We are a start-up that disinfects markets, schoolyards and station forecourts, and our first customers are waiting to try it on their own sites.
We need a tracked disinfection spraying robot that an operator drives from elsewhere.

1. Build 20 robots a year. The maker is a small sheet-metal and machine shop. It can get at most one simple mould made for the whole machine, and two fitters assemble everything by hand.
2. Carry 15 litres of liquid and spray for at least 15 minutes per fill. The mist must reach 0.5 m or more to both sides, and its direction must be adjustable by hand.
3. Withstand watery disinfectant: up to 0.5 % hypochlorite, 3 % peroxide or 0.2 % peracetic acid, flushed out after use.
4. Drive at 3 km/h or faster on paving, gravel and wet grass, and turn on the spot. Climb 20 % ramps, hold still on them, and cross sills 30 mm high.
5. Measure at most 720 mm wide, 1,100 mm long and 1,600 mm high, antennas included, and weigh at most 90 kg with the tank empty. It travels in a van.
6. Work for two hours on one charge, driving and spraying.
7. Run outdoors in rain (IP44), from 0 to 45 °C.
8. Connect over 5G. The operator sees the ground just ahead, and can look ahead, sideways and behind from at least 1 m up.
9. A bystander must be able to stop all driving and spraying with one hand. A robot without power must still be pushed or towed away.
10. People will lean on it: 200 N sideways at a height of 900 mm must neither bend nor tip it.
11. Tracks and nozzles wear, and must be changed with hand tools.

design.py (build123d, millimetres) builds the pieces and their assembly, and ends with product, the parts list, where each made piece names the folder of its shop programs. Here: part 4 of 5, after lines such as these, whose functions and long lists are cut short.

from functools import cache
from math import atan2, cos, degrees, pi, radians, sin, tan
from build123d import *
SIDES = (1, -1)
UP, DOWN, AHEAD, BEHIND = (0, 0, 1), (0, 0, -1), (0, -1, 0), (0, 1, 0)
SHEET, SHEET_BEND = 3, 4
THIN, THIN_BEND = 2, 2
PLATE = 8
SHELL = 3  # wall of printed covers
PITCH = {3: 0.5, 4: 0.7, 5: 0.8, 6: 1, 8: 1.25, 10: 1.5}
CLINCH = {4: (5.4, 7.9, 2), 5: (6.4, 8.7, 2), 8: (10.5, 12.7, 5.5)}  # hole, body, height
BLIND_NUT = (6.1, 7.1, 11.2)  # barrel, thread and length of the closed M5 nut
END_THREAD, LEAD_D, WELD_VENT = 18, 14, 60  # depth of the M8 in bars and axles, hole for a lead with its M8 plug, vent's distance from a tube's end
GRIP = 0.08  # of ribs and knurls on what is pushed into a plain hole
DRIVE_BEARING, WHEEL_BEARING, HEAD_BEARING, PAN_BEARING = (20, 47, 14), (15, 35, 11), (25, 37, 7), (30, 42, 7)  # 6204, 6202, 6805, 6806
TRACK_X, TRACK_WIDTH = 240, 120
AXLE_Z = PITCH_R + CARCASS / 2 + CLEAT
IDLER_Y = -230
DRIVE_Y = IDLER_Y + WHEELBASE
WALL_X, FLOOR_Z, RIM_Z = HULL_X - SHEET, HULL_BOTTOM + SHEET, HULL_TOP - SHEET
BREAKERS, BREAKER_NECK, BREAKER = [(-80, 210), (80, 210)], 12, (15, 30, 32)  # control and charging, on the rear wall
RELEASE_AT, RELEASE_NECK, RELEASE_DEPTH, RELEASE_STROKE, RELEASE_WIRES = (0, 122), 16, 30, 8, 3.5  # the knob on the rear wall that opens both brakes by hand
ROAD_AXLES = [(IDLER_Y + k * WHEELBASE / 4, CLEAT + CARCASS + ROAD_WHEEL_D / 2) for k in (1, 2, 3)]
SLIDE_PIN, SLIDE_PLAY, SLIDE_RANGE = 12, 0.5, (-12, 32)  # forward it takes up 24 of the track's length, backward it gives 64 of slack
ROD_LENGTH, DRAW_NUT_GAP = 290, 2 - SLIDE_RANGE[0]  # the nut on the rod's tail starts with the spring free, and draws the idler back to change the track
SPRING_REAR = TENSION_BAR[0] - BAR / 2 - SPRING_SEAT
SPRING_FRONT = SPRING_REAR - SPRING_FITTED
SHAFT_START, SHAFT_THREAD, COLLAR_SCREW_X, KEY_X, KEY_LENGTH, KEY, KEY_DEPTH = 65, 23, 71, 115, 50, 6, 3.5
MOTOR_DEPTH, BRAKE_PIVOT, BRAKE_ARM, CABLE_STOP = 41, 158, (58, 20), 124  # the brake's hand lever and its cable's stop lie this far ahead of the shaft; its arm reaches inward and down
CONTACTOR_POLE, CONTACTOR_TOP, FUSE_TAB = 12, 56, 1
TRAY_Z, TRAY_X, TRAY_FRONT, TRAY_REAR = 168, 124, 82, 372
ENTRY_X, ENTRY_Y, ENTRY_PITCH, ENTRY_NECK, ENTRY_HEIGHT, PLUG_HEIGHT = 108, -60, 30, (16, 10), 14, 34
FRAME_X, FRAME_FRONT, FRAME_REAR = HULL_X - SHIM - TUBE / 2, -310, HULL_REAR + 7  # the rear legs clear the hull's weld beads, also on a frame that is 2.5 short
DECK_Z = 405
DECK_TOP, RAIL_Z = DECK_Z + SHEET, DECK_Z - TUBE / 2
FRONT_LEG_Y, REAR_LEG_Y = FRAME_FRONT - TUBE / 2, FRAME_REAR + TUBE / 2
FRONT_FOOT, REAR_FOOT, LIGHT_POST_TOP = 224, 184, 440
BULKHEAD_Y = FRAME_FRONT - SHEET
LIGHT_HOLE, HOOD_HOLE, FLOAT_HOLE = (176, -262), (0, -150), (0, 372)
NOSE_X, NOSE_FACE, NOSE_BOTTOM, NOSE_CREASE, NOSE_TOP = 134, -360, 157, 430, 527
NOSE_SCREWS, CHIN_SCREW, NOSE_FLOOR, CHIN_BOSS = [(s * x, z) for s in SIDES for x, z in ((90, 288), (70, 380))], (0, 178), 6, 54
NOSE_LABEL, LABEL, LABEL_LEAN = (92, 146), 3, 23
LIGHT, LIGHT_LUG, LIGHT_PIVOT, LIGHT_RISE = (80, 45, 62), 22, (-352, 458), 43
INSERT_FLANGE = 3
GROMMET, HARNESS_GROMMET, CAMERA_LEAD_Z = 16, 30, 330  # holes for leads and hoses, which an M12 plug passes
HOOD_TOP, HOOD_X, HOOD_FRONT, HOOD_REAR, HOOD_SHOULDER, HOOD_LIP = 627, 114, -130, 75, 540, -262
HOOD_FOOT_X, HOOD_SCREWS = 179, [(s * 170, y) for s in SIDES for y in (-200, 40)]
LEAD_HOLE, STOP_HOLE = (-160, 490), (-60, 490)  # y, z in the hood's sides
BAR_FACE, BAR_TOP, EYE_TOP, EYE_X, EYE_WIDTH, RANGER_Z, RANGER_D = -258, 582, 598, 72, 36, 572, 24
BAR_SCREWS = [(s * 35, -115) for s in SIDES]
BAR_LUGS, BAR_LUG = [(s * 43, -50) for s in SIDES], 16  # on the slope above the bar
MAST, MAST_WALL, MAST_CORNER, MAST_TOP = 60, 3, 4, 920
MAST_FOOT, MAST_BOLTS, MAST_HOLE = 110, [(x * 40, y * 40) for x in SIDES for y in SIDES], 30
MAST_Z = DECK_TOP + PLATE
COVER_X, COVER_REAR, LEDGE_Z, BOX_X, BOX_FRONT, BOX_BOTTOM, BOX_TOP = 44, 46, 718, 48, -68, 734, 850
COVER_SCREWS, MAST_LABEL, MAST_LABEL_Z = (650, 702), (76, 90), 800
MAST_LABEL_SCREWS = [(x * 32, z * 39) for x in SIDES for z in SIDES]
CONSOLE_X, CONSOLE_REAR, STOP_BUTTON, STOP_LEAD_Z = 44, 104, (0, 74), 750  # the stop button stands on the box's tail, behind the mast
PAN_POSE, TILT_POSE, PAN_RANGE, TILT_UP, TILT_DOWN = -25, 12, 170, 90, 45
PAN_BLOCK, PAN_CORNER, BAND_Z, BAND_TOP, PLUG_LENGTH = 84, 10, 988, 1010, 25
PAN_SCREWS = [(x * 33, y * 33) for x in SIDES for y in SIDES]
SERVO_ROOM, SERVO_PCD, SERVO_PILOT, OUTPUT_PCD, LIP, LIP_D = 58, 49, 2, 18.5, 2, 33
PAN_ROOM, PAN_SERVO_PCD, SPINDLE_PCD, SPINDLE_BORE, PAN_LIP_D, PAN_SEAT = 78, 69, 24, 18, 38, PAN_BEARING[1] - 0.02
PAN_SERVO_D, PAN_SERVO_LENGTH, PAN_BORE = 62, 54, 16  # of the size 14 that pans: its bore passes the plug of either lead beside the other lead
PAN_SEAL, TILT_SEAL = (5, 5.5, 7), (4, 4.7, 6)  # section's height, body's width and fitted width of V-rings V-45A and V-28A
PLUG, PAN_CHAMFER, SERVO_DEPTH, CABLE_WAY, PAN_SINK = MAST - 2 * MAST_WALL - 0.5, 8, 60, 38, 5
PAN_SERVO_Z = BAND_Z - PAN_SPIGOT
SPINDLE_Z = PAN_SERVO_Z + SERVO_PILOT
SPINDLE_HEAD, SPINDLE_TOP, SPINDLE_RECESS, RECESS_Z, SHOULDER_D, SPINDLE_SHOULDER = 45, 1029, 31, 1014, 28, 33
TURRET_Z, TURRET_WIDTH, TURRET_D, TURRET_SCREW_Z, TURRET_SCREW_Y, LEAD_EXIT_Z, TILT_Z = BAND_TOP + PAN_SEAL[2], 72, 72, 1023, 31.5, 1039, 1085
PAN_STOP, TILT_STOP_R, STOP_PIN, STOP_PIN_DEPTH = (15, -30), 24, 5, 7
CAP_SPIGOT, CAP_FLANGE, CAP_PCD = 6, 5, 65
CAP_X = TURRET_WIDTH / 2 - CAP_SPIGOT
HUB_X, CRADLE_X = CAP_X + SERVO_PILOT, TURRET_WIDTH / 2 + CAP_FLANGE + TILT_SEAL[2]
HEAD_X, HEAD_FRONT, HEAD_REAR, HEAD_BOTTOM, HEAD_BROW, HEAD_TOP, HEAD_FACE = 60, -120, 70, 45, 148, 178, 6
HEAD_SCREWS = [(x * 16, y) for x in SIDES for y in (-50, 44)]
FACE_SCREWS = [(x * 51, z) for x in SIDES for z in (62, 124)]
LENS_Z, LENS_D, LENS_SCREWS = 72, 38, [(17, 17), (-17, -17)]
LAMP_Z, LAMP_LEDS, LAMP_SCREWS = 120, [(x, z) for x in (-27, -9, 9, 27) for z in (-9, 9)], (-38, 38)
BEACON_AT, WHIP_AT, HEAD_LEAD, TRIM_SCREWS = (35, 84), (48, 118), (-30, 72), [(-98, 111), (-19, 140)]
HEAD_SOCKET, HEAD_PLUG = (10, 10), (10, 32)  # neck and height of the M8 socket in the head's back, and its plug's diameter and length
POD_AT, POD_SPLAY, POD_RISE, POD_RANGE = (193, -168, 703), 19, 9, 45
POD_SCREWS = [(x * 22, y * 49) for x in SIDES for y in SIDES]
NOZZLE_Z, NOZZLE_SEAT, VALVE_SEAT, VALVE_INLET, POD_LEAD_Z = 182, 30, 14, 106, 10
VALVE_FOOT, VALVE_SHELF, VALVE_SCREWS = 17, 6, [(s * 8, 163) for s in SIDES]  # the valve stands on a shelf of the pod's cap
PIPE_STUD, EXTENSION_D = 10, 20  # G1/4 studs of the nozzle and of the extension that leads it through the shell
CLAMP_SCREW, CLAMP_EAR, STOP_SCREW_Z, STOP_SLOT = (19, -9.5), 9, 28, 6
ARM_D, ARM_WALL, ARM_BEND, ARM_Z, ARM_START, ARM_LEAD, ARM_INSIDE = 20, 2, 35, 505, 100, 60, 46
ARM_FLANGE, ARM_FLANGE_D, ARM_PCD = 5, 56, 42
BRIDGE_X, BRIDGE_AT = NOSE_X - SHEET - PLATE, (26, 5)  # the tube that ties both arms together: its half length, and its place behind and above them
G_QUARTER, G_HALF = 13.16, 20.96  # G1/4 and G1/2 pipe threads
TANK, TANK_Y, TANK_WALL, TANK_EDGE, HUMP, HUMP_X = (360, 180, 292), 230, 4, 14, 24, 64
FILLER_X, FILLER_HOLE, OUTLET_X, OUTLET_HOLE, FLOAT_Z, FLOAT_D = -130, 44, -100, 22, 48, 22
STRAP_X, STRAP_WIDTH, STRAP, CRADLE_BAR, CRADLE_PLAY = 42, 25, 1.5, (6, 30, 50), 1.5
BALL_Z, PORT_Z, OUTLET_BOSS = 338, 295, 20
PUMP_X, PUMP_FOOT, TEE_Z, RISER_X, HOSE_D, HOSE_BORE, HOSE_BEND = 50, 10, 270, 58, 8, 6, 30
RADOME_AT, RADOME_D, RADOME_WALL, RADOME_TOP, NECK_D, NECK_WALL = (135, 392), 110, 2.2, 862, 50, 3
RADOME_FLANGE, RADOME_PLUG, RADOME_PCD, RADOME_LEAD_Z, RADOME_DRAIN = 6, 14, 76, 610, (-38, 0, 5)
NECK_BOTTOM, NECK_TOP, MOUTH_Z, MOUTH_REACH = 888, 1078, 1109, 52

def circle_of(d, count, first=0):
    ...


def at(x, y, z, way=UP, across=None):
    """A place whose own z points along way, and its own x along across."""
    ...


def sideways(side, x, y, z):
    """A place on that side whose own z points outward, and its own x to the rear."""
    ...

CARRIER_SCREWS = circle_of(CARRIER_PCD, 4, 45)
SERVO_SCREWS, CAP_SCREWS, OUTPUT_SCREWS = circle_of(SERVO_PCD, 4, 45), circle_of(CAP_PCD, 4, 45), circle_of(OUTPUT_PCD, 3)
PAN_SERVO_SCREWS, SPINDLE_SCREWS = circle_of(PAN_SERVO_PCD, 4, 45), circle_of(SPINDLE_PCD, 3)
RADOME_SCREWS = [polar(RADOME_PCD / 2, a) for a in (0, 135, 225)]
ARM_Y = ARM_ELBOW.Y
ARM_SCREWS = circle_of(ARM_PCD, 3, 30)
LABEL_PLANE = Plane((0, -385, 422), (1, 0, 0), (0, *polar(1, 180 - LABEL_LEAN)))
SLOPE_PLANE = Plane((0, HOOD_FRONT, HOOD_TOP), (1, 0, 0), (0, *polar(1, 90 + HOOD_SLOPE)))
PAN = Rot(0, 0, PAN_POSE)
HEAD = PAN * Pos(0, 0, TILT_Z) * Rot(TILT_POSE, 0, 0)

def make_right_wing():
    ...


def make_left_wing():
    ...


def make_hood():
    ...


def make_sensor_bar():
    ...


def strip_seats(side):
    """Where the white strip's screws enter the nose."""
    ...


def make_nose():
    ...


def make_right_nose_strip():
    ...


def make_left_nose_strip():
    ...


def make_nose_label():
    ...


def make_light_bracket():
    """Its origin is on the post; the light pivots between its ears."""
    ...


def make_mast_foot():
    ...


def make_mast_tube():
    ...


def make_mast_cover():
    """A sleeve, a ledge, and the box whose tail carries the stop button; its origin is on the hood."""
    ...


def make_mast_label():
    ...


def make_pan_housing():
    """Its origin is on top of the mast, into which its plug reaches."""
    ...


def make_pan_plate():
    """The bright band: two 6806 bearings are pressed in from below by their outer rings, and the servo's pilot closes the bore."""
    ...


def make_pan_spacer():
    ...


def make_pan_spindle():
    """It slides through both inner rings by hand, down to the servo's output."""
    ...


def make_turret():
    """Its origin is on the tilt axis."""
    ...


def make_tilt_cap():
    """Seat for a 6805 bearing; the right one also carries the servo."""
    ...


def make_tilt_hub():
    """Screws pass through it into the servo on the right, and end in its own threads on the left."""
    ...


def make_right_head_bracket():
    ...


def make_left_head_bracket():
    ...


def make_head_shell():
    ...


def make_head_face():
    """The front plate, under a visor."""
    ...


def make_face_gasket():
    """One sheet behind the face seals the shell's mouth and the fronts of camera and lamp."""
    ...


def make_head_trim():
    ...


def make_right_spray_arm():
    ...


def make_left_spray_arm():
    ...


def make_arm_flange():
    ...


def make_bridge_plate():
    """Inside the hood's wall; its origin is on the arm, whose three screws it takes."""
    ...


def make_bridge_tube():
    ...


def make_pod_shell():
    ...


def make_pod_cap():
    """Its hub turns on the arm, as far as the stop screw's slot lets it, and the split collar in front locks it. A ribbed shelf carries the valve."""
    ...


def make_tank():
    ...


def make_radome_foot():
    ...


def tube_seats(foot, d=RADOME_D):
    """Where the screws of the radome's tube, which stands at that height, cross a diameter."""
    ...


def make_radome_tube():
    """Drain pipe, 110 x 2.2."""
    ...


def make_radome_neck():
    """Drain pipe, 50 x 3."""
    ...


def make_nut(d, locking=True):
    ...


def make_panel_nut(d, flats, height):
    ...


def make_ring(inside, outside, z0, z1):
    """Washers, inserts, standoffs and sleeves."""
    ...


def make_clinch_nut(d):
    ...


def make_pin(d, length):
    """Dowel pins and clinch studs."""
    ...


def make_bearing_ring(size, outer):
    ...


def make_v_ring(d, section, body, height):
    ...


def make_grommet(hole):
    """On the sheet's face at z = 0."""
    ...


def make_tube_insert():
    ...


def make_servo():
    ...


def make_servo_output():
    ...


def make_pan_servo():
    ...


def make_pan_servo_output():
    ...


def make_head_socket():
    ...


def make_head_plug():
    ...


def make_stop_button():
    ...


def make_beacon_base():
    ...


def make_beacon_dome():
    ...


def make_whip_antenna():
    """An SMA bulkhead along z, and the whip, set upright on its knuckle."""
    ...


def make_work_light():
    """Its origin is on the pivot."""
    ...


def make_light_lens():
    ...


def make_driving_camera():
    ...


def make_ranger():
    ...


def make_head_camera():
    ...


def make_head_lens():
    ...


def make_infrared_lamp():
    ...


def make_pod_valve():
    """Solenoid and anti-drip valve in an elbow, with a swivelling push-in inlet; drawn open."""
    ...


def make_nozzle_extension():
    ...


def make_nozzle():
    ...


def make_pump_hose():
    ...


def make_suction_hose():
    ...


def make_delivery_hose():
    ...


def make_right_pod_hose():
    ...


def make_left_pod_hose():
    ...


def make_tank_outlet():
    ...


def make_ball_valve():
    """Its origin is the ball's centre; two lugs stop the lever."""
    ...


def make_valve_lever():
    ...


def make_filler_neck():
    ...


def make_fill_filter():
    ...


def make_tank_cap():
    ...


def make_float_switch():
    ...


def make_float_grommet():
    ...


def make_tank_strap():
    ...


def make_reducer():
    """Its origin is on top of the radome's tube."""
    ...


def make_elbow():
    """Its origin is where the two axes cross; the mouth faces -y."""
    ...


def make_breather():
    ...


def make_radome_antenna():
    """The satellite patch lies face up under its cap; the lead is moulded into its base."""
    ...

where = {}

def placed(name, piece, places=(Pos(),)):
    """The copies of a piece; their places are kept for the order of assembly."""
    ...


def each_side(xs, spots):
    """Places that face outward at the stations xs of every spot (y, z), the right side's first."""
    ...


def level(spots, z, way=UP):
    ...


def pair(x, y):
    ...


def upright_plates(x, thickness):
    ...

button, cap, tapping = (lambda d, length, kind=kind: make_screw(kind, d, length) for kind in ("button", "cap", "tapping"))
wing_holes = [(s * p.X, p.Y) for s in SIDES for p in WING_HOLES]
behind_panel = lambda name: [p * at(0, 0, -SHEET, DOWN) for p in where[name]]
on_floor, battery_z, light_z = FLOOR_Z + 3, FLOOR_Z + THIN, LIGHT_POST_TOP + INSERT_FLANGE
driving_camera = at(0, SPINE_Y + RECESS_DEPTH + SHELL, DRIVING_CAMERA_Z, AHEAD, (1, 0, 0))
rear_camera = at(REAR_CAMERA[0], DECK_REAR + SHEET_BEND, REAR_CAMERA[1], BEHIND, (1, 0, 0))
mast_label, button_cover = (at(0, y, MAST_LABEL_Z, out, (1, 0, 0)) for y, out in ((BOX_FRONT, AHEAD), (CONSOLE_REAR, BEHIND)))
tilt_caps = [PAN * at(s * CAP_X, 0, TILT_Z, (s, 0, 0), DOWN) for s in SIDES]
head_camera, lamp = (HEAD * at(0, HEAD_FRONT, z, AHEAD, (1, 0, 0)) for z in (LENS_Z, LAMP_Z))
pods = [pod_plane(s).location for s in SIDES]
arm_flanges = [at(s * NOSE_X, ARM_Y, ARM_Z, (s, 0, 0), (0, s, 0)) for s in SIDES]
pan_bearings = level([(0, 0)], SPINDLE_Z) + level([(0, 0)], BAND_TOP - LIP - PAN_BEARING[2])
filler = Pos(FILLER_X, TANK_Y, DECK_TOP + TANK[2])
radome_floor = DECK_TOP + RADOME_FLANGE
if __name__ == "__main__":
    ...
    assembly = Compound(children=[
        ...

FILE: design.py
        *placed("Deck nut", make_clinch_nut(5), level(HOOD_SCREWS, DECK_Z, DOWN) + [at(x, FRAME_FRONT, z, BEHIND) for x, z in NOSE_SCREWS + [CHIN_SCREW]]),  # Deck nut
        *placed("Grommet", make_grommet(GROMMET), level([FLOAT_HOLE] + pair(*LIGHT_HOLE) + pair(RISER_X, ARM_Y), DECK_TOP) + [at(0, BULKHEAD_Y, CAMERA_LEAD_Z, AHEAD)]
                + each_side([NOSE_X], [LEAD_HOLE]) + [sideways(1, NOSE_X, *STOP_HOLE), sideways(1, RADOME_AT[0] + RADOME_D / 2, RADOME_AT[1], RADOME_LEAD_Z), sideways(1, CONSOLE_X, STOP_BUTTON[1], STOP_LEAD_Z)]),  # Grommet
        *placed("Harness grommet", make_grommet(HARNESS_GROMMET), level([HOOD_HOLE], DECK_TOP)),  # Harness grommet
        *placed("Stop button", make_stop_button(), [Pos(*STOP_BUTTON, BOX_TOP)]),  # Stop button
        *placed("Button nut", make_panel_nut(22, 27, 5), behind_panel("Stop button")),  # Button nut
        *placed("Right wing", make_right_wing()),  # Right wing
        *placed("Left wing", make_left_wing()),  # Left wing
        *placed("Wing nut", make_clinch_nut(4), level(wing_holes, DECK_Z - THIN, DOWN)),  # Wing nut
        *placed("Wing screw", button(4, 10), level(wing_holes, DECK_TOP)),  # Wing screw
        *placed("Nose", make_nose()),  # Nose
        *placed("Nose screw", button(5, 12), [at(x, BULKHEAD_Y - NOSE_FLOOR, z, AHEAD) for x, z in NOSE_SCREWS]),  # Nose screw
        *placed("Chin screw", button(5, 60), [at(CHIN_SCREW[0], BULKHEAD_Y - CHIN_BOSS, CHIN_SCREW[1], AHEAD)]),  # Chin screw
        *placed("Right nose strip", make_right_nose_strip()),  # Right nose strip
        *placed("Left nose strip", make_left_nose_strip()),  # Left nose strip
        *placed("Strip screw", tapping(4.2, 13), [seat * Pos(0, 0, THIN) for s in SIDES for seat in strip_seats(s)]),  # Strip screw
        *placed("Nose label", make_nose_label(), [LABEL_PLANE.location]),  # Nose label
        *placed("Driving camera", make_driving_camera(), [driving_camera, rear_camera]),  # Driving camera
        *placed("Driving camera screw", button(3, 8), [p * Pos(s * 14, 0, SHELL) for p in where["Driving camera"] for s in SIDES]),  # Driving camera screw
        *placed("Tube insert", make_tube_insert(), level(pair(FRAME_X, FRONT_LEG_Y), LIGHT_POST_TOP)),  # Tube insert
        *placed("Light bracket", make_light_bracket(), level(pair(FRAME_X, FRONT_LEG_Y), light_z)),  # Light bracket
        *placed("Bracket screw", button(6, 20), level(pair(FRAME_X, FRONT_LEG_Y), light_z + THIN)),  # Bracket screw
        *placed("Work light", make_work_light(), [Pos(s * FRAME_X, *LIGHT_PIVOT) for s in SIDES]),  # Work light
        *placed("Light lens", make_light_lens(), where["Work light"]),  # Light lens
        *placed("Light screw", button(6, 10), [p * sideways(s, LIGHT_LUG / 2 + THIN, 0, 0) for p in where["Work light"] for s in SIDES]),  # Light screw
        *placed("Hood", make_hood()),  # Hood
        *placed("Hood screw", button(5, 12), level(HOOD_SCREWS, DECK_TOP + SHEET)),  # Hood screw
        *placed("Bridge plate", make_bridge_plate(), [p * Pos(ARM_Y, ARM_Z) for p in upright_plates(BRIDGE_X, PLATE)]),  # Bridge plate
        *placed("Bridge tube", make_bridge_tube(), [at(-BRIDGE_X, ARM_Y + BRIDGE_AT[0], ARM_Z + BRIDGE_AT[1], (1, 0, 0), BEHIND)]),  # Bridge tube
        *placed("Sensor bar", make_sensor_bar()),  # Sensor bar
        *placed("Sensor bar screw", tapping(4.2, 13), [SLOPE_PLANE.location * at(x, y, -SHEET, DOWN) for x, y in BAR_SCREWS]),  # Sensor bar screw
        *placed("Hood nut", make_clinch_nut(4), [SLOPE_PLANE.location * at(x, y, -SHEET, DOWN) for x, y in BAR_LUGS]),  # Hood nut
        *placed("Lug screw", button(4, 10), [SLOPE_PLANE.location * Pos(x, y, SHELL) for x, y in BAR_LUGS]),  # Lug screw
        *placed("Ultrasonic ranger", make_ranger(), [at(s * EYE_X, BAR_FACE, RANGER_Z, AHEAD) for s in SIDES]),  # Ultrasonic ranger
        *placed("Mast foot", make_mast_foot(), [Pos(0, 0, DECK_TOP)]),  # Mast foot
        *placed("Mast tube", make_mast_tube(), [Pos(0, 0, MAST_Z)]),  # Mast tube
        *placed("Mast bolt", button(8, 20), level(MAST_BOLTS, MAST_Z)),  # Mast bolt
        *placed("Mast cover", make_mast_cover(), [Pos(0, 0, HOOD_TOP)]),  # Mast cover
        *placed("Cover screw", button(3, 20), [at(0, COVER_REAR, z, BEHIND) for z in COVER_SCREWS]),  # Cover screw
        *placed("Button cover", make_mast_label(), [button_cover]),  # Button cover
        *placed("Mast label", make_mast_label(), [mast_label]),  # Mast label
        *placed("Label screw", tapping(2.9, 9.5), [p * Pos(x, y, LABEL) for p in (mast_label, button_cover) for x, y in MAST_LABEL_SCREWS]),  # Label screw
        *placed("Pan housing", make_pan_housing(), [Pos(0, 0, MAST_TOP)]),  # Pan housing
        *placed("Housing screw", button(5, 12), [at(x, y, MAST_TOP - PLUG_LENGTH / 2, (x, y, 0)) for x, y in circle_of(MAST, 4)]),  # Housing screw
        *placed("Pan plate", make_pan_plate(), [Pos(0, 0, BAND_Z)]),  # Pan plate
        *placed("Pan plate screw", cap(4, 25), level(PAN_SCREWS, BAND_TOP - PAN_SINK)),  # Pan plate screw
        *placed("Pan bearing inner ring", make_bearing_ring(PAN_BEARING, False), pan_bearings),  # Pan bearing inner ring
        *placed("Pan bearing outer ring", make_bearing_ring(PAN_BEARING, True), pan_bearings),  # Pan bearing outer ring
        *placed("Pan spacer", make_pan_spacer(), [Pos(0, 0, SPINDLE_Z + PAN_BEARING[2])]),  # Pan spacer
        *placed("Pan servo", make_pan_servo(), [Pos(0, 0, PAN_SERVO_Z)]),  # Pan servo
        *placed("Pan servo output", make_pan_servo_output(), [PAN * Pos(0, 0, PAN_SERVO_Z)]),  # Pan servo output
        *placed("Servo", make_servo(), tilt_caps[:1]),  # Servo
        *placed("Servo output", make_servo_output(), [HEAD * at(CAP_X, 0, 0, (1, 0, 0), DOWN)]),  # Servo output
        *placed("Servo screw", cap(3, 10), [where[name][0] * at(x, y, -4, DOWN) for name, screws in (("Pan servo", PAN_SERVO_SCREWS), ("Servo", SERVO_SCREWS)) for x, y in screws]),  # Servo screw
        *placed("Pan spindle", make_pan_spindle(), [PAN * Pos(0, 0, SPINDLE_Z)]),  # Pan spindle
        *placed("Spindle screw", cap(3, 35), [PAN * p for p in level(SPINDLE_SCREWS, RECESS_Z)]),  # Spindle screw
        *placed("Cable bush", make_ring(PAN_BORE, SPINDLE_BORE + GRIP, SPINDLE_Z, RECESS_Z), [PAN]),  # Cable bush
        *placed("Pan seal", make_v_ring(SPINDLE_HEAD, *PAN_SEAL), [PAN * Pos(0, 0, BAND_TOP)]),  # Pan seal
        *placed("Pan stop pin", make_pin(STOP_PIN, 12), [Pos(-PAN_STOP[0], -PAN_STOP[1], BAND_TOP - STOP_PIN_DEPTH), PAN * at(*PAN_STOP, TURRET_Z + STOP_PIN_DEPTH, DOWN)]),  # Pan stop pin
        *placed("Turret", make_turret(), [PAN * Pos(0, 0, TILT_Z)]),  # Turret
        *placed("Turret bush", make_ring(5.2, LEAD_D + 1.2, -10, 0), [PAN * sideways(-1, TURRET_WIDTH / 2, 0, LEAD_EXIT_Z)]),  # Turret bush
        *placed("Turret screw", cap(4, 16), [PAN * at(0, s * TURRET_SCREW_Y, TURRET_SCREW_Z, (0, s, 0)) for s in SIDES]),  # Turret screw
        *placed("Tilt cap", make_tilt_cap(), tilt_caps),  # Tilt cap
        *placed("Tilt cap screw", button(3, 12), [p * Pos(x, y, CAP_SPIGOT + CAP_FLANGE) for p in tilt_caps for x, y in CAP_SCREWS]),  # Tilt cap screw
        *placed("Tilt stop pin", make_pin(STOP_PIN, 16), [p * Pos(TILT_STOP_R, 0, CAP_SPIGOT + CAP_FLANGE - STOP_PIN_DEPTH) for p in tilt_caps]),  # Tilt stop pin
        *placed("Tilt bearing inner ring", make_bearing_ring(HEAD_BEARING, False), [p * Pos(0, 0, SERVO_PILOT) for p in tilt_caps]),  # Tilt bearing inner ring
        *placed("Tilt bearing outer ring", make_bearing_ring(HEAD_BEARING, True), where["Tilt bearing inner ring"]),  # Tilt bearing outer ring
        *placed("Tilt hub", make_tilt_hub(), [HEAD * at(s * HUB_X, 0, 0, (s, 0, 0), (0, 0, -s)) for s in SIDES]),  # Tilt hub
        *placed("Tilt seal", make_v_ring(SHOULDER_D, *TILT_SEAL), [p * Pos(0, 0, CAP_SPIGOT + CAP_FLANGE) for p in tilt_caps]),  # Tilt seal
        *placed("Right head bracket", make_right_head_bracket(), [HEAD]),  # Right head bracket
        *placed("Left head bracket", make_left_head_bracket(), [HEAD]),  # Left head bracket
        *placed("Tilt drive screw", cap(3, 25), [HEAD * sideways(1, CRADLE_X + SHEET, y, -z) for z, y in OUTPUT_SCREWS]),  # Tilt drive screw
        *placed("Tilt hub screw", cap(3, 10), [HEAD * sideways(-1, CRADLE_X + SHEET, y, -z) for z, y in OUTPUT_SCREWS]),  # Tilt hub screw
        *placed("Head shell", make_head_shell(), [HEAD]),  # Head shell
        *placed("Head insert", make_ring(4, 5, -6, 0), [HEAD * p for p in level(HEAD_SCREWS, HEAD_BOTTOM, DOWN)]),  # Head insert
        *placed("Head screw", button(4, 10), [p * Pos(0, 0, SHEET) for p in where["Head insert"]]),  # Head screw
        *placed("Head face", make_head_face(), [HEAD]),  # Head face
        *placed("Face gasket", make_face_gasket(), [HEAD * at(0, HEAD_FRONT, 0, AHEAD, (1, 0, 0))]),  # Face gasket
        *placed("Head socket", make_head_socket(), [HEAD * at(HEAD_LEAD[0], HEAD_REAR, HEAD_LEAD[1], BEHIND)]),  # Head socket
        *placed("Head socket nut", make_panel_nut(HEAD_SOCKET[0], 13, 3), behind_panel("Head socket")),  # Head socket nut
        *placed("Head plug", make_head_plug(), [p * Pos(0, 0, HEAD_SOCKET[1]) for p in where["Head socket"]]),  # Head plug
        *placed("Face screw", tapping(2.9, 13), [HEAD * at(x, HEAD_FRONT - HEAD_FACE, z, AHEAD) for x, z in FACE_SCREWS]),  # Face screw
        *placed("Head camera", make_head_camera(), [head_camera]),  # Head camera
        *placed("Head lens", make_head_lens(), [head_camera]),  # Head lens
        *placed("Infrared lamp", make_infrared_lamp(), [lamp]),  # Infrared lamp
        *placed("Camera screw", button(3, 12), [head_camera * Pos(x, y, HEAD_FACE) for x, y in LENS_SCREWS] + [lamp * Pos(x, 0, HEAD_FACE) for x in LAMP_SCREWS]),  # Camera screw
        *placed("Beacon base", make_beacon_base(), [HEAD * sideways(1, HEAD_X, *BEACON_AT)]),  # Beacon base
        *placed("Beacon dome", make_beacon_dome(), where["Beacon base"]),  # Beacon dome
        *placed("Beacon nut", make_panel_nut(22, 27, 5), behind_panel("Beacon base")),  # Beacon nut
        *placed("Whip antenna", make_whip_antenna(), [HEAD * at(s * WHIP_AT[0], HEAD_REAR, WHIP_AT[1], BEHIND, (-1, 0, 0)) for s in SIDES]),  # Whip antenna
        *placed("Antenna nut", make_panel_nut(6.35, 8, 2), behind_panel("Whip antenna")),  # Antenna nut
        *placed("Head trim", make_head_trim(), [HEAD * p for p in upright_plates(HEAD_X, LABEL)]),  # Head trim
        *placed("Trim screw", tapping(2.9, 9.5), [HEAD * p for p in each_side([HEAD_X + LABEL], TRIM_SCREWS)]),  # Trim screw
        *placed("Right spray arm", make_right_spray_arm()),  # Right spray arm
        *placed("Left spray arm", make_left_spray_arm()),  # Left spray arm
        *placed("Arm flange", make_arm_flange(), arm_flanges),  # Arm flange
        *placed("Arm screw", button(5, 16), [p * Pos(x, y, ARM_FLANGE) for p in arm_flanges for x, y in ARM_SCREWS]),  # Arm screw
        *placed("Pod cap", make_pod_cap(), pods),  # Pod cap
        *placed("Pod stop screw", cap(3, 4), [p * at(-ARM_D / 2, 0, STOP_SCREW_Z, (-1, 0, 0)) for p in pods]),  # Pod stop screw
        *placed("Clamp screw", cap(4, 25), [p * at(CLAMP_SCREW[0], -s * CLAMP_EAR, CLAMP_SCREW[1], (0, -s, 0)) for s, p in zip(SIDES, pods)]),  # Clamp screw
        *placed("Clamp nut", make_nut(4), [p * at(0, 0, -2 * CLAMP_EAR, DOWN) for p in where["Clamp screw"]]),  # Clamp nut
        *placed("Pod shell", make_pod_shell(), pods),  # Pod shell
        *placed("Pod screw", tapping(2.9, 13), [p * at(x, y, 0, DOWN) for p in pods for x, y in POD_SCREWS]),  # Pod screw
        *placed("Pod valve", make_pod_valve(), pods),  # Pod valve
        *placed("Valve screw", cap(4, 16), [p * at(x, VALVE_FOOT + VALVE_SHELF, z, BEHIND) for p in pods for x, z in VALVE_SCREWS]),  # Valve screw
        *placed("Nozzle extension", make_nozzle_extension(), [p * at(VALVE_SEAT, 0, NOZZLE_Z, (1, 0, 0)) for p in pods]),  # Nozzle extension
        *placed("Nozzle", make_nozzle(), [p * at(NOZZLE_SEAT, 0, NOZZLE_Z, (1, 0, 0)) for p in pods]),  # Nozzle
        *placed("Right pod hose", make_right_pod_hose()),  # Right pod hose
        *placed("Left pod hose", make_left_pod_hose()),  # Left pod hose
        *placed("Delivery hose", make_delivery_hose()),  # Delivery hose
        *placed("Suction hose", make_suction_hose()),  # Suction hose
        *placed("Pump hose", make_pump_hose(), [at(0, TANK_Y, PORT_Z, (1, 0, 0))]),  # Pump hose
        *placed("Tank", make_tank(), [Pos(0, TANK_Y, DECK_TOP)]),  # Tank
        *placed("Tank outlet", make_tank_outlet(), [Pos(OUTLET_X, TANK_Y, DECK_TOP)]),  # Tank outlet
        *placed("Ball valve", make_ball_valve(), [Pos(OUTLET_X, TANK_Y, BALL_Z)]),  # Ball valve
        *placed("Valve lever", make_valve_lever(), where["Ball valve"]),  # Valve lever
        *placed("Filler neck", make_filler_neck(), [filler]),  # Filler neck
        *placed("Fill filter", make_fill_filter(), [filler]),  # Fill filter
        *placed("Tank cap", make_tank_cap(), [filler]),  # Tank cap
        *placed("Float switch", make_float_switch(), [at(0, TANK_Y + TANK[1] / 2, DECK_TOP + FLOAT_Z, BEHIND)]),  # Float switch
        *placed("Float grommet", make_float_grommet(), where["Float switch"]),  # Float grommet
        *placed("Tank strap", make_tank_strap(), level(pair(STRAP_X, TANK_Y), DECK_TOP)),  # Tank strap
        *placed("Radome foot", make_radome_foot(), [Pos(*RADOME_AT, DECK_TOP)]),  # Radome foot
        *placed("Radome screw", button(6, 20), level([(RADOME_AT[0] + x, RADOME_AT[1] + y) for x, y in RADOME_SCREWS], DECK_Z, DOWN)),  # Radome screw
        *placed("Radome antenna", make_radome_antenna(), [Pos(*RADOME_AT, radome_floor + RADOME_PLUG)]),  # Radome antenna
        *placed("Radome tube", make_radome_tube(), [Pos(*RADOME_AT, radome_floor)]),  # Radome tube
        *placed("Radome tube screw", tapping(4.2, 13), [Pos(*RADOME_AT) * seat for seat in tube_seats(radome_floor)]),  # Radome tube screw
        *placed("Radome reducer", make_reducer(), [Pos(*RADOME_AT, RADOME_TOP)]),  # Radome reducer
        *placed("Radome neck", make_radome_neck(), [Pos(*RADOME_AT, NECK_BOTTOM)]),  # Radome neck
        *placed("Radome elbow", make_elbow(), [Pos(*RADOME_AT, MOUTH_Z)]),  # Radome elbow
        *placed("Breather", make_breather(), [at(RADOME_AT[0], RADOME_AT[1] - MOUTH_REACH + 18, MOUTH_Z, AHEAD)]),  # Breather
    ])

    BLACK, GRAPHITE, WHITE = "#17181b paint", "#3d4249 paint", "#f1f1f3 paint"
    PLASTIC, STAINLESS, BRIGHT, ANODISED = "#1b1c1f plastic", "stainless steel", "aluminium", "black anodised"

    def made(material, finish, *pieces):
        return {name: {"folder": name.lower().replace(" ", "_"), "material": material, "finish": finish} for name in pieces}

    def standard(size, *pieces, finish=STAINLESS):
        return {name: {"bought": size, "finish": finish} for name in pieces}

    def unit(name, finish, material, grams, *threads, **more):
        return {"bought": name, "finish": finish, "material": material, "grams": grams, **({"threads": list(threads)} if threads else {}), **more}

    def thread(d, start, end, male=False, pitch=None):
        ends = [[0, 0, p] if isinstance(p, (int, float)) else list(p) for p in (start, end)]
        return {"male": male, "d": d, "pitch": pitch or PITCH[d], "from": ends[0], "to": ends[1]}

    def holes(d, spots, z0, z1):
        return [thread(d, (x, y, z0), (x, y, z1)) for x, y in spots]

    GEARMOTOR = "brushless geared motor 24 V 350 W, 27 N m at 100 rpm, right-angle gearbox 30:1, hollow shaft 20, brake 2 N m with hand release, Hall sensors and encoder"
    SERVO = "hollow-shaft servo actuator 24 V 15 W, strain wave gear size 8, 100:1, absolute encoder, cross roller output bearing, CAN driver"
    PAN_SERVO = "hollow-shaft servo actuator 24 V 15 W, bore 16, strain wave gear size 14, 100:1, absolute encoder, cross roller output bearing, CAN driver"
    LAMP, CAMERA, BEACON = "work light, LED, 24 V 18 W IP67", "network camera, PoE 48 V 6 W, sealed front, with Wi-Fi radio and lamp outputs", "beacon, LED, 12 V 1 W, 22 mm neck"
    BALL_VALVE = "angle ball valve, polypropylene, G1/2 to 8 mm push-in, with seat friction"
    RELEASE = "twin Bowden pull control, 8 mm stroke, turn to lock, IP67, with a 24 V 3 A switch that opens when it is pulled"
    panel_nut = lambda d, pitch, height: unit(f"panel lock nut M{d} x {pitch}", PLASTIC, "PA6", round(d * height / 100, 1), thread(d, 0, height, pitch=pitch))
    hose = lambda length: unit(f"polyethylene hose 8 x 6, 10 bar, {length} long", PLASTIC, "LDPE", round(length * 0.02), tube=HOSE_D, flexible=True)

    pieces = {
        **made("aluminium 5052-H32", BLACK, "Hull belly", "Hull side", "Hull rim", "Hull lid", "Outer plate", "Right mudguard", "Left mudguard", "Light bracket", "Mast foot", "Right head bracket", "Left head bracket"),
        **made("aluminium 5052-H32", GRAPHITE, "Deck", "Hood", "Bridge plate"),
        **made("aluminium 5052-H32", WHITE, "Right wing", "Left wing", "Right nose strip", "Left nose strip"),
        **made("aluminium 5052-H32", BRIGHT, "Battery tray", "Battery strap", "Electronics tray"),
        **made("aluminium 6063-T6", GRAPHITE, "Front leg", "Rear leg", "Frame rail", "Cross member", "Cradle bar", "Bridge tube"),
        **made("aluminium 6063-T6", BLACK, "Mast tube"),
        **made("aluminium 6061-T6", GRAPHITE, "Leg core"),
        **made("aluminium 6061-T6", ANODISED, "Side plate", "Axle keeper", "Rear handle", "Cross bar", "Bearing carrier", "Sprocket hub", "Spring seat", "Pan housing", "Turret", "Tilt cap"),
        **made("aluminium 6061-T6", BRIGHT, "Wheel spacer", "Guard post", "Pan plate", "Pan spacer", "Pan spindle", "Tilt hub"),
        **made("stainless steel 303", STAINLESS, "Drive shaft", "Road axle", "Idler axle", "Roller bush"),
        **made("stainless steel 304", STAINLESS, "Idler yoke", "Right spray arm", "Left spray arm", "Arm flange"),
        **made("spring steel", BLACK, "Track spring"),
        **made("mild steel S235", "#2e333f paint", "Bumper tube", "Bumper arm", "Corner plate"),
        **made("acetal (POM)", PLASTIC, "Sprocket", "Idler", "Road wheel"),
        **made("HDPE", PLASTIC, "Track guide"),
        **made("HDPE", "#1486e0 plastic", "Tank"),
        **made("PA12", PLASTIC, "Nose", "Sensor bar", "Mast cover", "Head face", "Pod cap"),
        **made("PA12", "#2d3034 plastic", "Head shell", "Pod shell"),
        **made("acrylic", "white plastic", "Nose label", "Mast label", "Head trim"),
        "Button cover": {"folder": "mast_label", "material": "acrylic", "finish": PLASTIC},
        **made("PVC", "#ece8e6 plastic", "Radome foot", "Radome tube", "Radome neck"),
        **made("foam", "black rubber", "Lid gasket", "Face gasket", "Battery pad"),  # closed-cell EPDM
        **made("FR4", "green", "Control board"),
        # Screws and plain nuts that hold in metal are set with medium thread lock, and pipe threads are sealed with PTFE tape; neither is drawn
        **standard("ISO7380 M8x20", "Hull bolt", "Axle screw", "Outer screw", "Post screw", "Mast bolt", "Bumper bolt", "Handle screw"),
        **standard("ISO7380 M8x16", "Guard screw"),
        **standard("ISO7380 M8x25", "Bar screw", "Leg bolt"), **standard("ISO7380 M8x50", "Roller bolt"),
        **standard("ISO7380 M6x10", "Light screw", "Idler screw"), **standard("ISO7380 M6x20", "Bracket screw", "Radome screw"),
        **standard("ISO7380 M5x12", "Tray screw", "Nose screw", "Hood screw", "Housing screw", "Keeper screw"), **standard("ISO7380 M5x16", "Lid screw", "Arm screw"), **standard("ISO7380 M5x60", "Chin screw"),
        **standard("ISO7380 M4x10", "Unit screw", "Wing screw", "Head screw", "Lug screw"), **standard("ISO7380 M3x20", "Cover screw"),
        **standard("ISO7380 M5x8", "Terminal screw"),
        **standard("ISO7380 M3x8", "Board screw", "Driving camera screw"), **standard("ISO7380 M3x12", "Tilt cap screw", "Camera screw"),
        **standard("ISO4762 M8x25", "Shaft screw"), **standard("ISO4762 M6x35", "Carrier screw"), **standard("ISO4762 M6x25", "Sprocket screw"), **standard("ISO4762 M6x16", "Leg peg"),
        **standard("ISO4762 M4x25", "Pan plate screw", "Clamp screw"), **standard("ISO4762 M4x16", "Turret screw", "Valve screw"), **standard("ISO4762 M3x4", "Pod stop screw"),
        **standard("ISO4762 M3x10", "Servo screw", "Tilt hub screw"), **standard("ISO4762 M3x25", "Tilt drive screw"), **standard("ISO4762 M3x35", "Spindle screw"),

        **standard("ISO4026 M6x6", "Collar screw"), **standard("ISO10642 M6x35", "Guide screw"), **standard(f"ROD M10x{ROD_LENGTH}", "Tension rod"),
        **standard("TAPPING 4.2x13", "Strip screw", "Sensor bar screw", "Radome tube screw"),
        **standard("TAPPING 2.9x9.5", "Label screw", "Trim screw"), **standard("TAPPING 2.9x13", "Face screw", "Pod screw"),
        **standard("ISO7040 M10", "Adjusting nut", "Draw nut"), **standard("ISO4032 M10", "Rod nut"), **standard("ISO4035 M10", "Yoke nut"),
        **standard("ISO7040 M5", "Floor nut", "Pump nut"), **standard("ISO10511 M4", "Clamp nut"), **standard("ISO7089 M6", "Sprocket washer"),
        **standard("CLINCH M5", "Deck nut"), **standard("CLINCH M4", "Tray nut", "Wing nut", "Hood nut"),
        **standard("STUD M5x16", "Floor stud"), **standard("STUD M5x20", "Lid stud"), **standard("STANDOFF M3x10", "Board standoff"),
        **standard("INSERT M4x6", "Head insert", finish="brass"), **standard("DIN6799 12", "Idler clip"),
        **standard("ISO2338 5x12", "Pan stop pin"), **standard("ISO2338 5x16", "Tilt stop pin"), **standard("ORING 57x2", "Carrier O-ring", finish="black rubber"),
        # The bearings are stainless and sealed on both sides (2RS), the 6202 with C3 play for their tight seats; each is drawn as two plain rings
        **standard("BEARING 6204", "Drive bearing inner ring", "Drive bearing outer ring"),
        **standard("BEARING 6202", "Wheel bearing inner ring", "Wheel bearing outer ring", "Idler bearing inner ring", "Idler bearing outer ring"),
        **standard("BEARING 6805", "Tilt bearing inner ring", "Tilt bearing outer ring"),
        **{f"Pan bearing {ring} ring": unit("ball bearing 6806-2RS, 30 x 42 x 7", STAINLESS, "stainless steel 420", grams) for ring, grams in (("inner", 9), ("outer", 17))},
        **{name: unit("self-clinching nut M8", STAINLESS, "stainless steel 304", 3, thread(8, -0.9, CLINCH[8][2])) for name in ("Hull nut", "Mast nut")},
        **{name: unit("washer DIN 9021 M8", STAINLESS, "stainless steel 304", 6) for name in ("Shaft washer", "Roller washer")},
        **{name: panel_nut(22, 1.5, 5) for name in ("Socket nut", "Button nut", "Beacon nut")},
        "Rim nut": unit("self-clinching blind nut M5", STAINLESS, "stainless steel 304", 2, thread(5, -0.9, BLIND_NUT[1])),
        "Idler washer": unit("washer DIN 440 M6, 22 x 2", STAINLESS, "stainless steel 304", 5.5),
        "Idler ring": unit("shim ring DIN 988 15 x 21 x 2", STAINLESS, "stainless steel 304", 2.7),
        "Lid spacer": unit("spacer sleeve 10 x 5.3 x 4", BRIGHT, "aluminium 6061-T6", 0.6),
        "Shim": unit("slotted shim M8, 20 x 20, 0.5 to 1.5 thick as the gap asks", STAINLESS, "stainless steel 304", 2),
        **{name: unit("panel lock nut M16 x 1.5", "nickel", "brass C360", 3, thread(16, 0, 3, pitch=1.5)) for name in ("Lid socket nut", "Release nut")},
        "Shaft lock washer": unit("wedge lock washer M8", STAINLESS, "stainless steel 316", 1.5),
        "Isolator nut": panel_nut(32, 1.5, 6),
        "Vent nut": panel_nut(12, 1.5, 4),
        "Antenna nut": unit("SMA bulkhead nut 1/4-36", "brass", "brass C360", 0.4, thread(6.35, 0, 2, pitch=0.7)),
        "Circlip": unit("internal circlip DIN 472 47 x 1.75", "blackened steel", "spring steel", 7, flexible=True),
        "Shaft seal": unit("radial shaft seal 20 x 35 x 7 NBR", "black rubber", "rubber NBR", 8),
        "Pan seal": unit("V-ring seal 45 NBR", "black rubber", "rubber NBR", 4),
        "Tilt seal": unit("V-ring seal 28 NBR", "black rubber", "rubber NBR", 2),
        "Drive key": unit("parallel key DIN 6885 A 6 x 6 x 50", "steel", "steel C45", 14),
        "Tray pillar": unit("hexagon spacer M5 x 95", BRIGHT, "aluminium 6061-T6", 21, thread(5, 0, 15), thread(5, TRAY_Z - FLOOR_Z - 15, TRAY_Z - FLOOR_Z)),
        "Tube insert": unit("threaded tube insert 25 x 25, M6", PLASTIC, "PA6-GF30", 14, thread(6, INSERT_FLANGE, -20)),
        "Bumper plug": unit("tube end plug 34", PLASTIC, "HDPE", 6),
        "Track": unit("endless rubber track belt 120 x 40 x 44, corded, with steel cores", "black rubber", "rubber CR", 3800),
        "Gearmotor": unit(GEARMOTOR, "dark grey paint", "aluminium A380", 4250, *holes(6, CARRIER_SCREWS, 0, -16)),
        "Gearbox output": unit(GEARMOTOR, "steel", "steel C45", 280, *[thread(6, (0, s * 15, COLLAR_SCREW_X - WALL_X), (0, s * 10, COLLAR_SCREW_X - WALL_X)) for s in SIDES]),
        "Brake lever": unit(GEARMOTOR, "zinc steel", "steel C45", 40),
        "Brake release": unit(RELEASE, "nickel", "zinc", 70, thread(RELEASE_NECK, 0, -14, True, 1.5)),
        "Release knob": unit(RELEASE, "#d8a716 plastic", "PA6-GF30", 20),
        "Servo": unit(SERVO, ANODISED, "aluminium 6061-T6", 265),
        "Servo output": unit(SERVO, "steel", "steel C45", 35, *holes(3, OUTPUT_SCREWS, SERVO_PILOT, -8)),
        "Pan servo": unit(PAN_SERVO, ANODISED, "aluminium 6061-T6", 560),
        "Pan servo output": unit(PAN_SERVO, "steel", "steel C45", 50, *holes(3, SPINDLE_SCREWS, SERVO_PILOT, -8)),
        "Corner roller": unit("fender roller 90 x 34, rubber on nylon, plain bore 12", "black rubber", "PA6", 190),
        "Battery": unit("LiFePO4 battery 25.6 V 30 Ah with protection BMS (60 A, 100 A for 10 s) and thermistor", "#23406e plastic", "ABS V0", 7000),
        "Motor driver": unit("brushless motor driver 24 V 40 A, CAN, with a wired enable input", ANODISED, "aluminium 6063-T6", 330),
        # Contactor, isolator, stop button, float switch, pump and nozzle valves move inside; each is drawn as one piece
        "Contactor": unit("DC contactor 100 A, coil 24 V 2 W", PLASTIC, "PA6-GF30 V0", 190, *holes(5, [(CONTACTOR_POLE, 0)], CONTACTOR_TOP, CONTACTOR_TOP - 10)),
        "Precharge fuse": unit("blade fuse 32 V 1 A in a holder with M5 ring tongue", PLASTIC, "PA6-GF30 V0", 8),
        "Fuse block": unit("fuse block, 80 A slow short-circuit fuse, with negative bus bar", PLASTIC, "PA6-GF30 V0", 130),
        "Main breaker": unit("hydraulic-magnetic circuit breaker 32 V 60 A, push to reset", PLASTIC, "PA6-GF30 V0", 90, thread(BREAKER_NECK, 0, 6, True, 1)),
        **{f"{name} breaker": unit(f"thermal circuit breaker 32 V {amps} A, push to reset", PLASTIC, "PA6-GF30 V0", 18, thread(BREAKER_NECK, 0, 6, True, 1)) for name, amps in (("Control", 10), ("Charging", 20))},
        "Breaker boot": unit("sealing boot with nut M12 x 1 IP67", "black rubber", "brass C360", 6, thread(BREAKER_NECK, 0, 6.5, pitch=1)),
        "Isolator": unit("battery isolator switch 48 V 100 A IP66", "#c0281e plastic", "PA6-GF30 V0", 90, thread(32, 0, -14, True, 1.5)),
        "Charge socket": unit("charging socket 30 V 15 A IP67, capped", PLASTIC, "PA6-GF30 V0", 25, thread(22, 0, -14, True, 1.5)),
        "Vent plug": unit("membrane vent plug M12 IP67", PLASTIC, "PA6", 4, thread(12, 0, -10, True, 1.5)),
        "Stop button": unit("emergency stop button, latching mushroom 40, 10 A, IP65", "#d0261c plastic", "PC V0", 55, thread(22, 0, -14, True, 1.5)),
        "Converter": unit("isolated DC converter 24 V to 12 V 60 W", BRIGHT, "aluminium 6063-T6", 180),
        "Computer": unit("fanless embedded computer 12 V 15 W with inertial sensor, CAN and USB", ANODISED, "aluminium 6063-T6", 420),
        "Router": unit("5G router 12 V 10 W with GNSS receiver, PoE Ethernet switch and outside antenna sockets", BRIGHT, "aluminium 6063-T6", 300),
        "Lid socket": unit("panel socket M12 IP67 with M16 neck and seal", "nickel", "zinc", 14, thread(16, 0, -ENTRY_NECK[1], True, 1.5), thread(12, ENTRY_HEIGHT, ENTRY_HEIGHT - 9, pitch=1)),
        "Lead plug": unit("cable plug M12 IP67, keyed, crimp contacts, metal shell with cable gland", "nickel", "zinc", 22, thread(12, 0, -8, True, 1)),
        "Head socket": unit("panel socket M8 IP67, D-coded for Ethernet, with M10 neck and seal", "nickel", "zinc", 6, thread(HEAD_SOCKET[0], 0, -9, True, 0.75), thread(8, HEAD_SOCKET[1], HEAD_SOCKET[1] - 7, pitch=1)),
        "Head socket nut": unit("panel lock nut M10 x 0.75", "nickel", "brass C360", 1.5, thread(HEAD_SOCKET[0], 0, 3, pitch=0.75)),
        "Head plug": unit("cable plug M8 IP67, D-coded, moulded on its lead", PLASTIC, "zinc", 8, thread(8, 0, -6, True, 1)),
        "Work light": unit(LAMP, BLACK, "aluminium A380", 260, thread(6, (-LIGHT_LUG / 2, 0, 0), (LIGHT_LUG / 2, 0, 0))),
        "Light lens": unit(LAMP, "#e4e6ec plastic", "PC", 12),
        "Driving camera": unit("USB camera 5 V 1 W IP67, 120 degrees wide", "#3a3c40 plastic", "ABS", 40, *holes(3, pair(14, 0), 0, -8)),
        "Ultrasonic ranger": unit("ultrasonic range sensor 24 V 0.5 W, CAN, IP67", "#26282c plastic", "PBT-GF30", 20),
        "Head camera": unit(CAMERA, "#6b5f5c paint", "aluminium A380", 190, *holes(3, LENS_SCREWS, 0, -8)),
        "Head lens": unit(CAMERA, "#07080c plastic", "glass", 3),
        "Infrared lamp": unit("illuminator, 8 LEDs of 850 nm, 12 V 2 W, potted, on an aluminium sink", "#494b55 paint", "aluminium 6063-T6", 70, *holes(3, [(x, 0) for x in LAMP_SCREWS], 0, -8)),
        "Beacon base": unit(BEACON, PLASTIC, "ABS", 18, thread(22, 0, -14, True, 1.5)),
        "Beacon dome": unit(BEACON, "#b3202a plastic", "PC", 14),
        "Whip antenna": unit("Wi-Fi whip antenna with SMA bulkhead", PLASTIC, "TPE", 22, thread(6.35, 0, -10, True, 0.7)),
        "Radome antenna": unit("5G and GNSS combination antenna, 400 long, M8 stud, with fixed twin lead", "light grey plastic", "PVC", 280, thread(8, 0, -14, True)),
        "Radome reducer": unit("PVC pipe reducer 110 to 50", "#f1eeec plastic", "PVC", 190),
        "Radome elbow": unit("PVC pipe elbow 50, 90 degrees", "#f1eeec plastic", "PVC", 90),
        "Breather": unit("sintered bronze breather cup 50", "#9a7462 paint", "sintered bronze", 60),
        # All that is wetted is polyethylene, polypropylene, EPDM or ceramic: for watery disinfectants up to 0.5% hypochlorite, 3% peroxide or 0.2% peracetic acid; no solvents or oils
        "Pump": unit("diaphragm pump 24 V 45 W, 4 L/min, 4 bar, with inner bypass set to 3.2 bar and suppression, on rubber feet", PLASTIC, "PP", 650),
        "Hose tee": unit("push-in tee 8 mm with foot, polypropylene, EPDM seals", PLASTIC, "PP", 12),
        "Line strainer": unit("suction strainer, 80 mesh (0.18 mm), screw-off bowl, 8 mm push-in, with foot", PLASTIC, "PP", 55),
        "Pod valve": unit("solenoid nozzle valve 24 V 5 W, anti-drip, 8 mm swivel push-in to G1/4", PLASTIC, "PP-GF30", 120, thread(G_QUARTER, (VALVE_SEAT, 0, NOZZLE_Z), (0, 0, NOZZLE_Z), pitch=1.337),
                          *[thread(4, (x, VALVE_FOOT, z), (x, VALVE_FOOT - 12, z)) for x, z in VALVE_SCREWS]),
        "Nozzle extension": unit("threaded extension G1/4 x 16, polypropylene, with inside hexagon", PLASTIC, "PP", 4, thread(G_QUARTER, 0, -PIPE_STUD, True, 1.337),
                                 thread(G_QUARTER, NOZZLE_SEAT - VALVE_SEAT, NOZZLE_SEAT - VALVE_SEAT - PIPE_STUD - 1, pitch=1.337)),
        "Nozzle": unit("hollow-cone spray nozzle G1/4, 0.4 L/min at 3 bar, UV-stabilised polypropylene with ceramic insert", "#f0452f plastic", "PP", 22, thread(G_QUARTER, 0, -PIPE_STUD, True, 1.337)),
        "Right pod hose": hose(715), "Left pod hose": hose(715), "Delivery hose": hose(570), "Suction hose": hose(205), "Pump hose": hose(44),
        "Grommet": unit("cable grommet for a 16 mm hole", "black rubber", "rubber EPDM", 1.5),
        "Harness grommet": unit("cable grommet for a 30 mm hole", "black rubber", "rubber EPDM", 3),
        "Cable bush": unit("PTFE sleeve 18 x 16, 29 long", "white plastic", "PTFE", 3.4),
        "Turret bush": unit("slit ribbed sealing bush for a 14 mm hole and a 5 mm lead", "black rubber", "rubber EPDM", 1.8),
        "Tank outlet": unit("spin-weld tank outlet G1/2 with strainer", "#1486e0 plastic", "HDPE", 20, thread(G_HALF, -OUTLET_BOSS, -6, pitch=1.814)),
        "Ball valve": unit(BALL_VALVE, PLASTIC, "PP-GF30", 70, thread(G_HALF, DECK_TOP - OUTLET_BOSS - BALL_Z, DECK_TOP - OUTLET_BOSS - BALL_Z + 13, True, 1.814)),
        "Valve lever": unit(BALL_VALVE, "#c0281e plastic", "PP-GF30", 10),
        "Filler neck": unit("spin-weld filler neck 54 x 3", "#1486e0 plastic", "HDPE", 28, thread(54, 5, 20, True, 3)),
        "Fill filter": unit("filler basket filter 36", "white plastic", "PP", 10),
        "Tank cap": unit("vented tank cap 54 x 3", "#d5f0c0 plastic", "PP", 30, thread(54, 5, 21.5, pitch=3)),
        "Float switch": unit("side-mounted float switch 5 V", "white plastic", "PP", 18),
        "Float grommet": unit("tank grommet 22 x 17", "black rubber", "rubber EPDM", 3),
        "Tank strap": unit("webbing strap 25 with cam buckle", "#1878d0 plastic", "webbing", 60, flexible=True),
    }

    def copies(name, *numbers):
        return [f"{name}-{k}" for k in numbers or range(1, len(where[name]) + 1)]

    def every(*names):
        return [copy for name in names for copy in copies(name)]

    def share(k, of, *names):
        """The k-th of so many equal shares of each piece's copies."""
        return [copy for name in names for count in [len(where[name]) // of] for copy in copies(name)[k * count:(k + 1) * count]]

    def joined(how, name, hosts):
        """Each copy of a piece, joined to its host; the hosts share the copies equally."""
        return [[copy, host, how] for k, host in enumerate(hosts) for copy in share(k, len(hosts), name)]

    def point(place, *spot):
        return [round(v, 3) for v in (place * Pos(*spot)).position]

    def way(place, *direction):
        return [round(v, 5) for v in (place * Pos(*direction)).position - place.position]

    def hinge(name, on, place, **more):
        return {"name": name, "type": "hinge", "on": on, "moves": name, "at": point(place, 0, 0, 0), "axis": way(place, 0, 0, 1), **more}

    HANDS = ("right", "left")
    across = lambda side, y, z: at(side * TRACK_X, y, z, (1, 0, 0))
    bodies = {
        "chassis": ["Hull belly-1"],
        "pan": every("Pan spindle", "Spindle screw", "Cable bush", "Pan bearing inner ring", "Pan seal", "Turret", "Turret bush", "Turret screw", "Tilt cap", "Tilt cap screw", "Tilt stop pin", "Tilt bearing outer ring")
        + ["Pan servo output-1", "Pan stop pin-2", "Servo-1"] + share(1, 2, "Servo screw"),
        "tilt": ["Servo output-1"] + every("Tilt bearing inner ring", "Tilt hub", "Tilt seal", "Right head bracket", "Left head bracket", "Tilt drive screw", "Tilt hub screw", "Head shell", "Head insert", "Head screw",
                                           "Head face", "Face gasket", "Head socket", "Head socket nut", "Head plug", "Face screw", "Head camera", "Head lens", "Infrared lamp", "Camera screw", "Beacon base", "Beacon dome", "Beacon nut",
                                           "Whip antenna", "Antenna nut", "Head trim", "Trim screw"),
        "tank valve": ["Valve lever-1"],
        "brake release": ["Release knob-1"],
    }
    joints = [
        hinge("pan", "chassis", Pos(0, 0, BAND_TOP), range=[-PAN_RANGE - PAN_POSE, PAN_RANGE - PAN_POSE]),
        hinge("tilt", "pan", HEAD * at(0, 0, 0, (1, 0, 0)), range=[-TILT_UP - TILT_POSE, TILT_DOWN - TILT_POSE]),
        hinge("tank valve", "chassis", at(OUTLET_X, TANK_Y, BALL_Z, (1, 0, 0)), range=[0, 90], holds_by=["Valve lever-1", "Ball valve-1"]),
        {"name": "brake release", "type": "slide", "on": "chassis", "moves": "brake release", "at": point(where["Brake release"][0], 0, 0, 0), "axis": BEHIND, "range": [0, RELEASE_STROKE],
         "holds_by": ["Release knob-1", "Brake release-1"]},
    ]
    stops = [{"joint": "tank valve", "at": end, "between": ["Valve lever-1", "Ball valve-1"]} for end in (0, 90)]
    stops += [{"joint": "brake release", "at": end, "between": ["Release knob-1", "Brake release-1"]} for end in (0, RELEASE_STROKE)]
    drives = [{"joint": name, "by": [f"{servo}-1", f"{servo} output-1"], "rated": 2, "peak": 4.8, "speed": speed} for servo, name, speed in (("Pan servo", "pan", 60), ("Servo", "tilt", 45))]
    couples, springs = [], []
    for k, (side, hand) in enumerate(zip(SIDES, HANDS)):
        n, sprocket, slide, pod = k + 1, f"{hand} sprocket", f"{hand} idler slide", f"{hand} pod"
        bodies[sprocket] = share(k, 2, "Gearbox output", "Collar screw", "Drive shaft", "Drive key", "Drive bearing inner ring", "Sprocket hub", "Sprocket", "Sprocket washer", "Sprocket screw", "Shaft washer", "Shaft lock washer", "Shaft screw")
        bodies[slide] = share(k, 2, "Idler axle", "Idler washer", "Idler screw", "Idler ring", "Idler yoke", "Idler clip", "Tension rod", "Yoke nut", "Rod nut", "Adjusting nut", "Draw nut", "Idler bearing inner ring") + share(k, 4, "Spring seat")
        bodies[f"{hand} idler"] = share(k, 2, "Idler", "Idler bearing outer ring")
        bodies[f"{hand} roller"] = share(k, 2, "Corner roller")
        bodies[f"{hand} brake lever"] = share(k, 2, "Brake lever")
        bodies[pod] = share(k, 2, "Pod cap", "Clamp screw", "Clamp nut", "Pod shell", "Pod screw", "Pod valve", "Valve screw", "Nozzle extension", "Nozzle")
        joints += [
            hinge(sprocket, "chassis", across(side, DRIVE_Y, AXLE_Z)),
            {"name": slide, "type": "slide", "on": "chassis", "moves": slide, "at": [side * TRACK_X, IDLER_Y, AXLE_Z], "axis": BEHIND, "range": SLIDE_RANGE},
            hinge(f"{hand} idler", slide, across(side, IDLER_Y, AXLE_Z)),
            hinge(f"{hand} roller", "chassis", where["Corner roller"][k]),
            hinge(f"{hand} brake lever", "chassis", where["Brake lever"][k] * at(0, 0, 0, (0, 0, -side)), range=[0, degrees(RELEASE_STROKE / BRAKE_ARM[0])]),
            hinge(pod, "chassis", pods[k], range=[-POD_RANGE, POD_RANGE], holds_by=[f"Pod cap-{n}", f"{hand.title()} spray arm-1"]),
        ]
        stops += [{"joint": slide, "at": end, "between": [f"Idler axle-{n}", f"Side plate-{n}"]} for end in SLIDE_RANGE]
        stops += [{"joint": pod, "at": s * POD_RANGE, "between": [f"Pod cap-{n}", f"Pod stop screw-{n}"]} for s in SIDES]
        drives += [{"joint": sprocket, "by": [f"Gearmotor-{n}", f"Gearbox output-{n}"], "rated": 27, "peak": 55, "speed": 600, "brake": True}]
        springs += [{"copy": f"Track spring-{n}", "from": ["chassis", [side * TRACK_X, SPRING_REAR, AXLE_Z]], "to": [slide, [side * TRACK_X, SPRING_FRONT, AXLE_Z]]}]
        couples += [{"follows": f"{hand} idler", "drive": sprocket, "between": [f"Idler-{n}", f"Sprocket-{n}"], "belt": f"Track-{n}"}]
        couples += [{"follows": f"{hand} brake lever", "drive": "brake release", "ratio": degrees(1 / BRAKE_ARM[0]), "cable": True}]
        for j, axle in enumerate(ROAD_AXLES):
            wheel = f"{hand} road wheel {j + 1}"
            bodies[wheel] = share(3 * k + j, 6, "Road wheel", "Wheel bearing outer ring")
            joints += [hinge(wheel, "chassis", across(side, *axle))]
            couples += [{"follows": wheel, "drive": sprocket, "between": [bodies[wheel][0], f"Sprocket-{n}"], "belt": f"Track-{n}"}]

    # Aluminium and stainless are TIG welded, and the bumper MIG welded.
    # The inner rings of the head's bearings are a sliding fit, set with a retaining compound that lets go again.
    # The side plates are bedded on flange sealant, which closes the bolt holes and the spigot's hole in the hull; it is no join and isn't drawn
    hull_sides, arms = copies("Hull side"), ["Right spray arm-1", "Left spray arm-1"]
    joins = [[side, host, "weld"] for side in hull_sides for host in ("Hull belly-1", "Hull rim-1")] + [["Hull rim-1", "Hull belly-1", "weld"], ["Mast tube-1", "Mast foot-1", "weld"]]
    joins += [[ring, "Pan plate-1", "press"] for ring in copies("Pan bearing outer ring")] + [["Pan stop pin-1", "Pan plate-1", "press"], ["Pan stop pin-2", "Turret-1", "press"]]
    joins += [["Radome reducer-1", "Radome tube-1", "glue"], ["Radome neck-1", "Radome reducer-1", "glue"], ["Radome elbow-1", "Radome neck-1", "glue"]]  # PVC pipes in PVC sockets, solvent-cemented
    joins += [["Tank outlet-1", "Tank-1", "weld"], ["Filler neck-1", "Tank-1", "weld"]]  # HDPE flanges on HDPE, spin-welded all round
    joins += [["Suction hose-1", "Ball valve-1", "press"], ["Suction hose-1", "Line strainer-1", "press"], ["Pump hose-1", "Line strainer-1", "press"], ["Pump hose-1", "Pump-1", "press"]]
    joins += [["Delivery hose-1", "Pump-1", "press"], ["Delivery hose-1", "Hose tee-1", "press"]]
    for how, name, hosts in [
        ("weld", "Frame rail", ["Deck-1"]), ("weld", "Cross member", copies("Frame rail", 1)), ("weld", "Cross member", copies("Frame rail", 2)), ("weld", "Cradle bar", ["Deck-1"]),
        ("weld", "Cross member", ["Deck-1"]), ("weld", "Leg core", every("Front leg", "Rear leg")), ("weld", "Bridge plate", ["Bridge tube-1"]),
        ("weld", "Front leg", copies("Frame rail")), ("weld", "Rear leg", copies("Frame rail")), ("weld", "Bumper arm", ["Bumper tube-1"]), ("weld", "Corner plate", ["Bumper tube-1"]),
        ("weld", "Corner plate", copies("Bumper arm")), ("weld", "Arm flange", arms),
        ("press", "Rim nut", ["Hull rim-1"]), ("press", "Hull nut", hull_sides), ("press", "Floor stud", ["Hull belly-1"]), ("press", "Tray nut", ["Electronics tray-1"]), ("press", "Board standoff", ["Electronics tray-1"]),
        ("press", "Lid stud", ["Hull lid-1"]), ("press", "Mast nut", ["Deck-1"]), ("press", "Deck nut", ["Deck-1"]), ("press", "Hood nut", ["Hood-1"]), ("press", "Turret bush", ["Turret-1"]),
        ("press", "Wing nut", ["Right wing-1", "Left wing-1"]), ("press", "Head insert", ["Head shell-1"]), ("press", "Tube insert", copies("Front leg")), ("press", "Bumper plug", ["Bumper tube-1"]),
        ("press", "Drive bearing inner ring", copies("Drive shaft")), ("press", "Shaft seal", copies("Bearing carrier")), ("press", "Wheel bearing outer ring", copies("Road wheel")),
        ("press", "Idler bearing outer ring", copies("Idler")), ("press", "Tilt bearing outer ring", copies("Tilt cap")), ("press", "Tilt stop pin", copies("Tilt cap")),
        ("glue", "Pan bearing inner ring", ["Pan spindle-1"]), ("glue", "Tilt bearing inner ring", copies("Tilt hub")),
        ("press", "Pan seal", ["Pan spindle-1"]), ("press", "Tilt seal", copies("Tilt hub")), ("glue", "Ultrasonic ranger", ["Sensor bar-1"]), ("press", "Float grommet", ["Tank-1"]), ("press", "Float switch", ["Float grommet-1"]),
        ("press", "Right pod hose", ["Hose tee-1"]), ("press", "Left pod hose", ["Hose tee-1"]), ("press", "Cable bush", ["Pan spindle-1"]), ("tie", "Tank strap", ["Tank-1"]),
        ("glue", "Breather", ["Radome elbow-1"]), ("glue", "Nose label", ["Nose-1"]), ("glue", "Battery pad", ["Battery strap-1"]),
    ]:
        joins += joined(how, name, hosts)

    def first(*names):
        return [{"put": list(names)}]

    def put(names, direction, travel, **more):
        return [{"put": [names] if isinstance(names, str) else names, "from": list(direction), "travel": travel, **more}]

    def along(names, *moves):
        return [{"put": [names] if isinstance(names, str) else names, "path": [list(move) for move in moves]}]

    def fit(names, travel, reached=None):
        """Copies go in along their own axes, from the other end if the travel is negative; reached is the way out of a closed room."""
        ways = {}
        for copy in copies(names) if isinstance(names, str) else names:
            name, k = copy.rsplit("-", 1)
            ways.setdefault(tuple(way(where[name][int(k) - 1], 0, 0, travel / abs(travel))), []).append(copy)
        return [step for direction, group in ways.items()
                for step in (along(group, [abs(travel) * v for v in direction], reached) if reached else put(group, direction, abs(travel)))]

    def bearing(name, k, travel):
        return fit([f"{name} bearing {ring} ring-{k}" for ring in ("inner", "outer")], travel)

    def group(name, *steps):
        return [{"group": name, "steps": sum(steps, [])}]

    def laid(names, how):
        return [{"put": [name], "in_place": how} for name in names]

    order = first("Hull belly-1") + fit("Floor stud", -20)
    for k, (s, hand) in enumerate(zip(SIDES, HANDS)):
        order += group(f"{hand} hull side", first(hull_sides[k]), fit(share(k, 2, "Hull nut"), 10)) + put(f"@{hand} hull side", (s, 0, 0), 60)
    order += group("rim", first("Hull rim-1"), fit("Rim nut", 15)) + put("@rim", UP, 30)
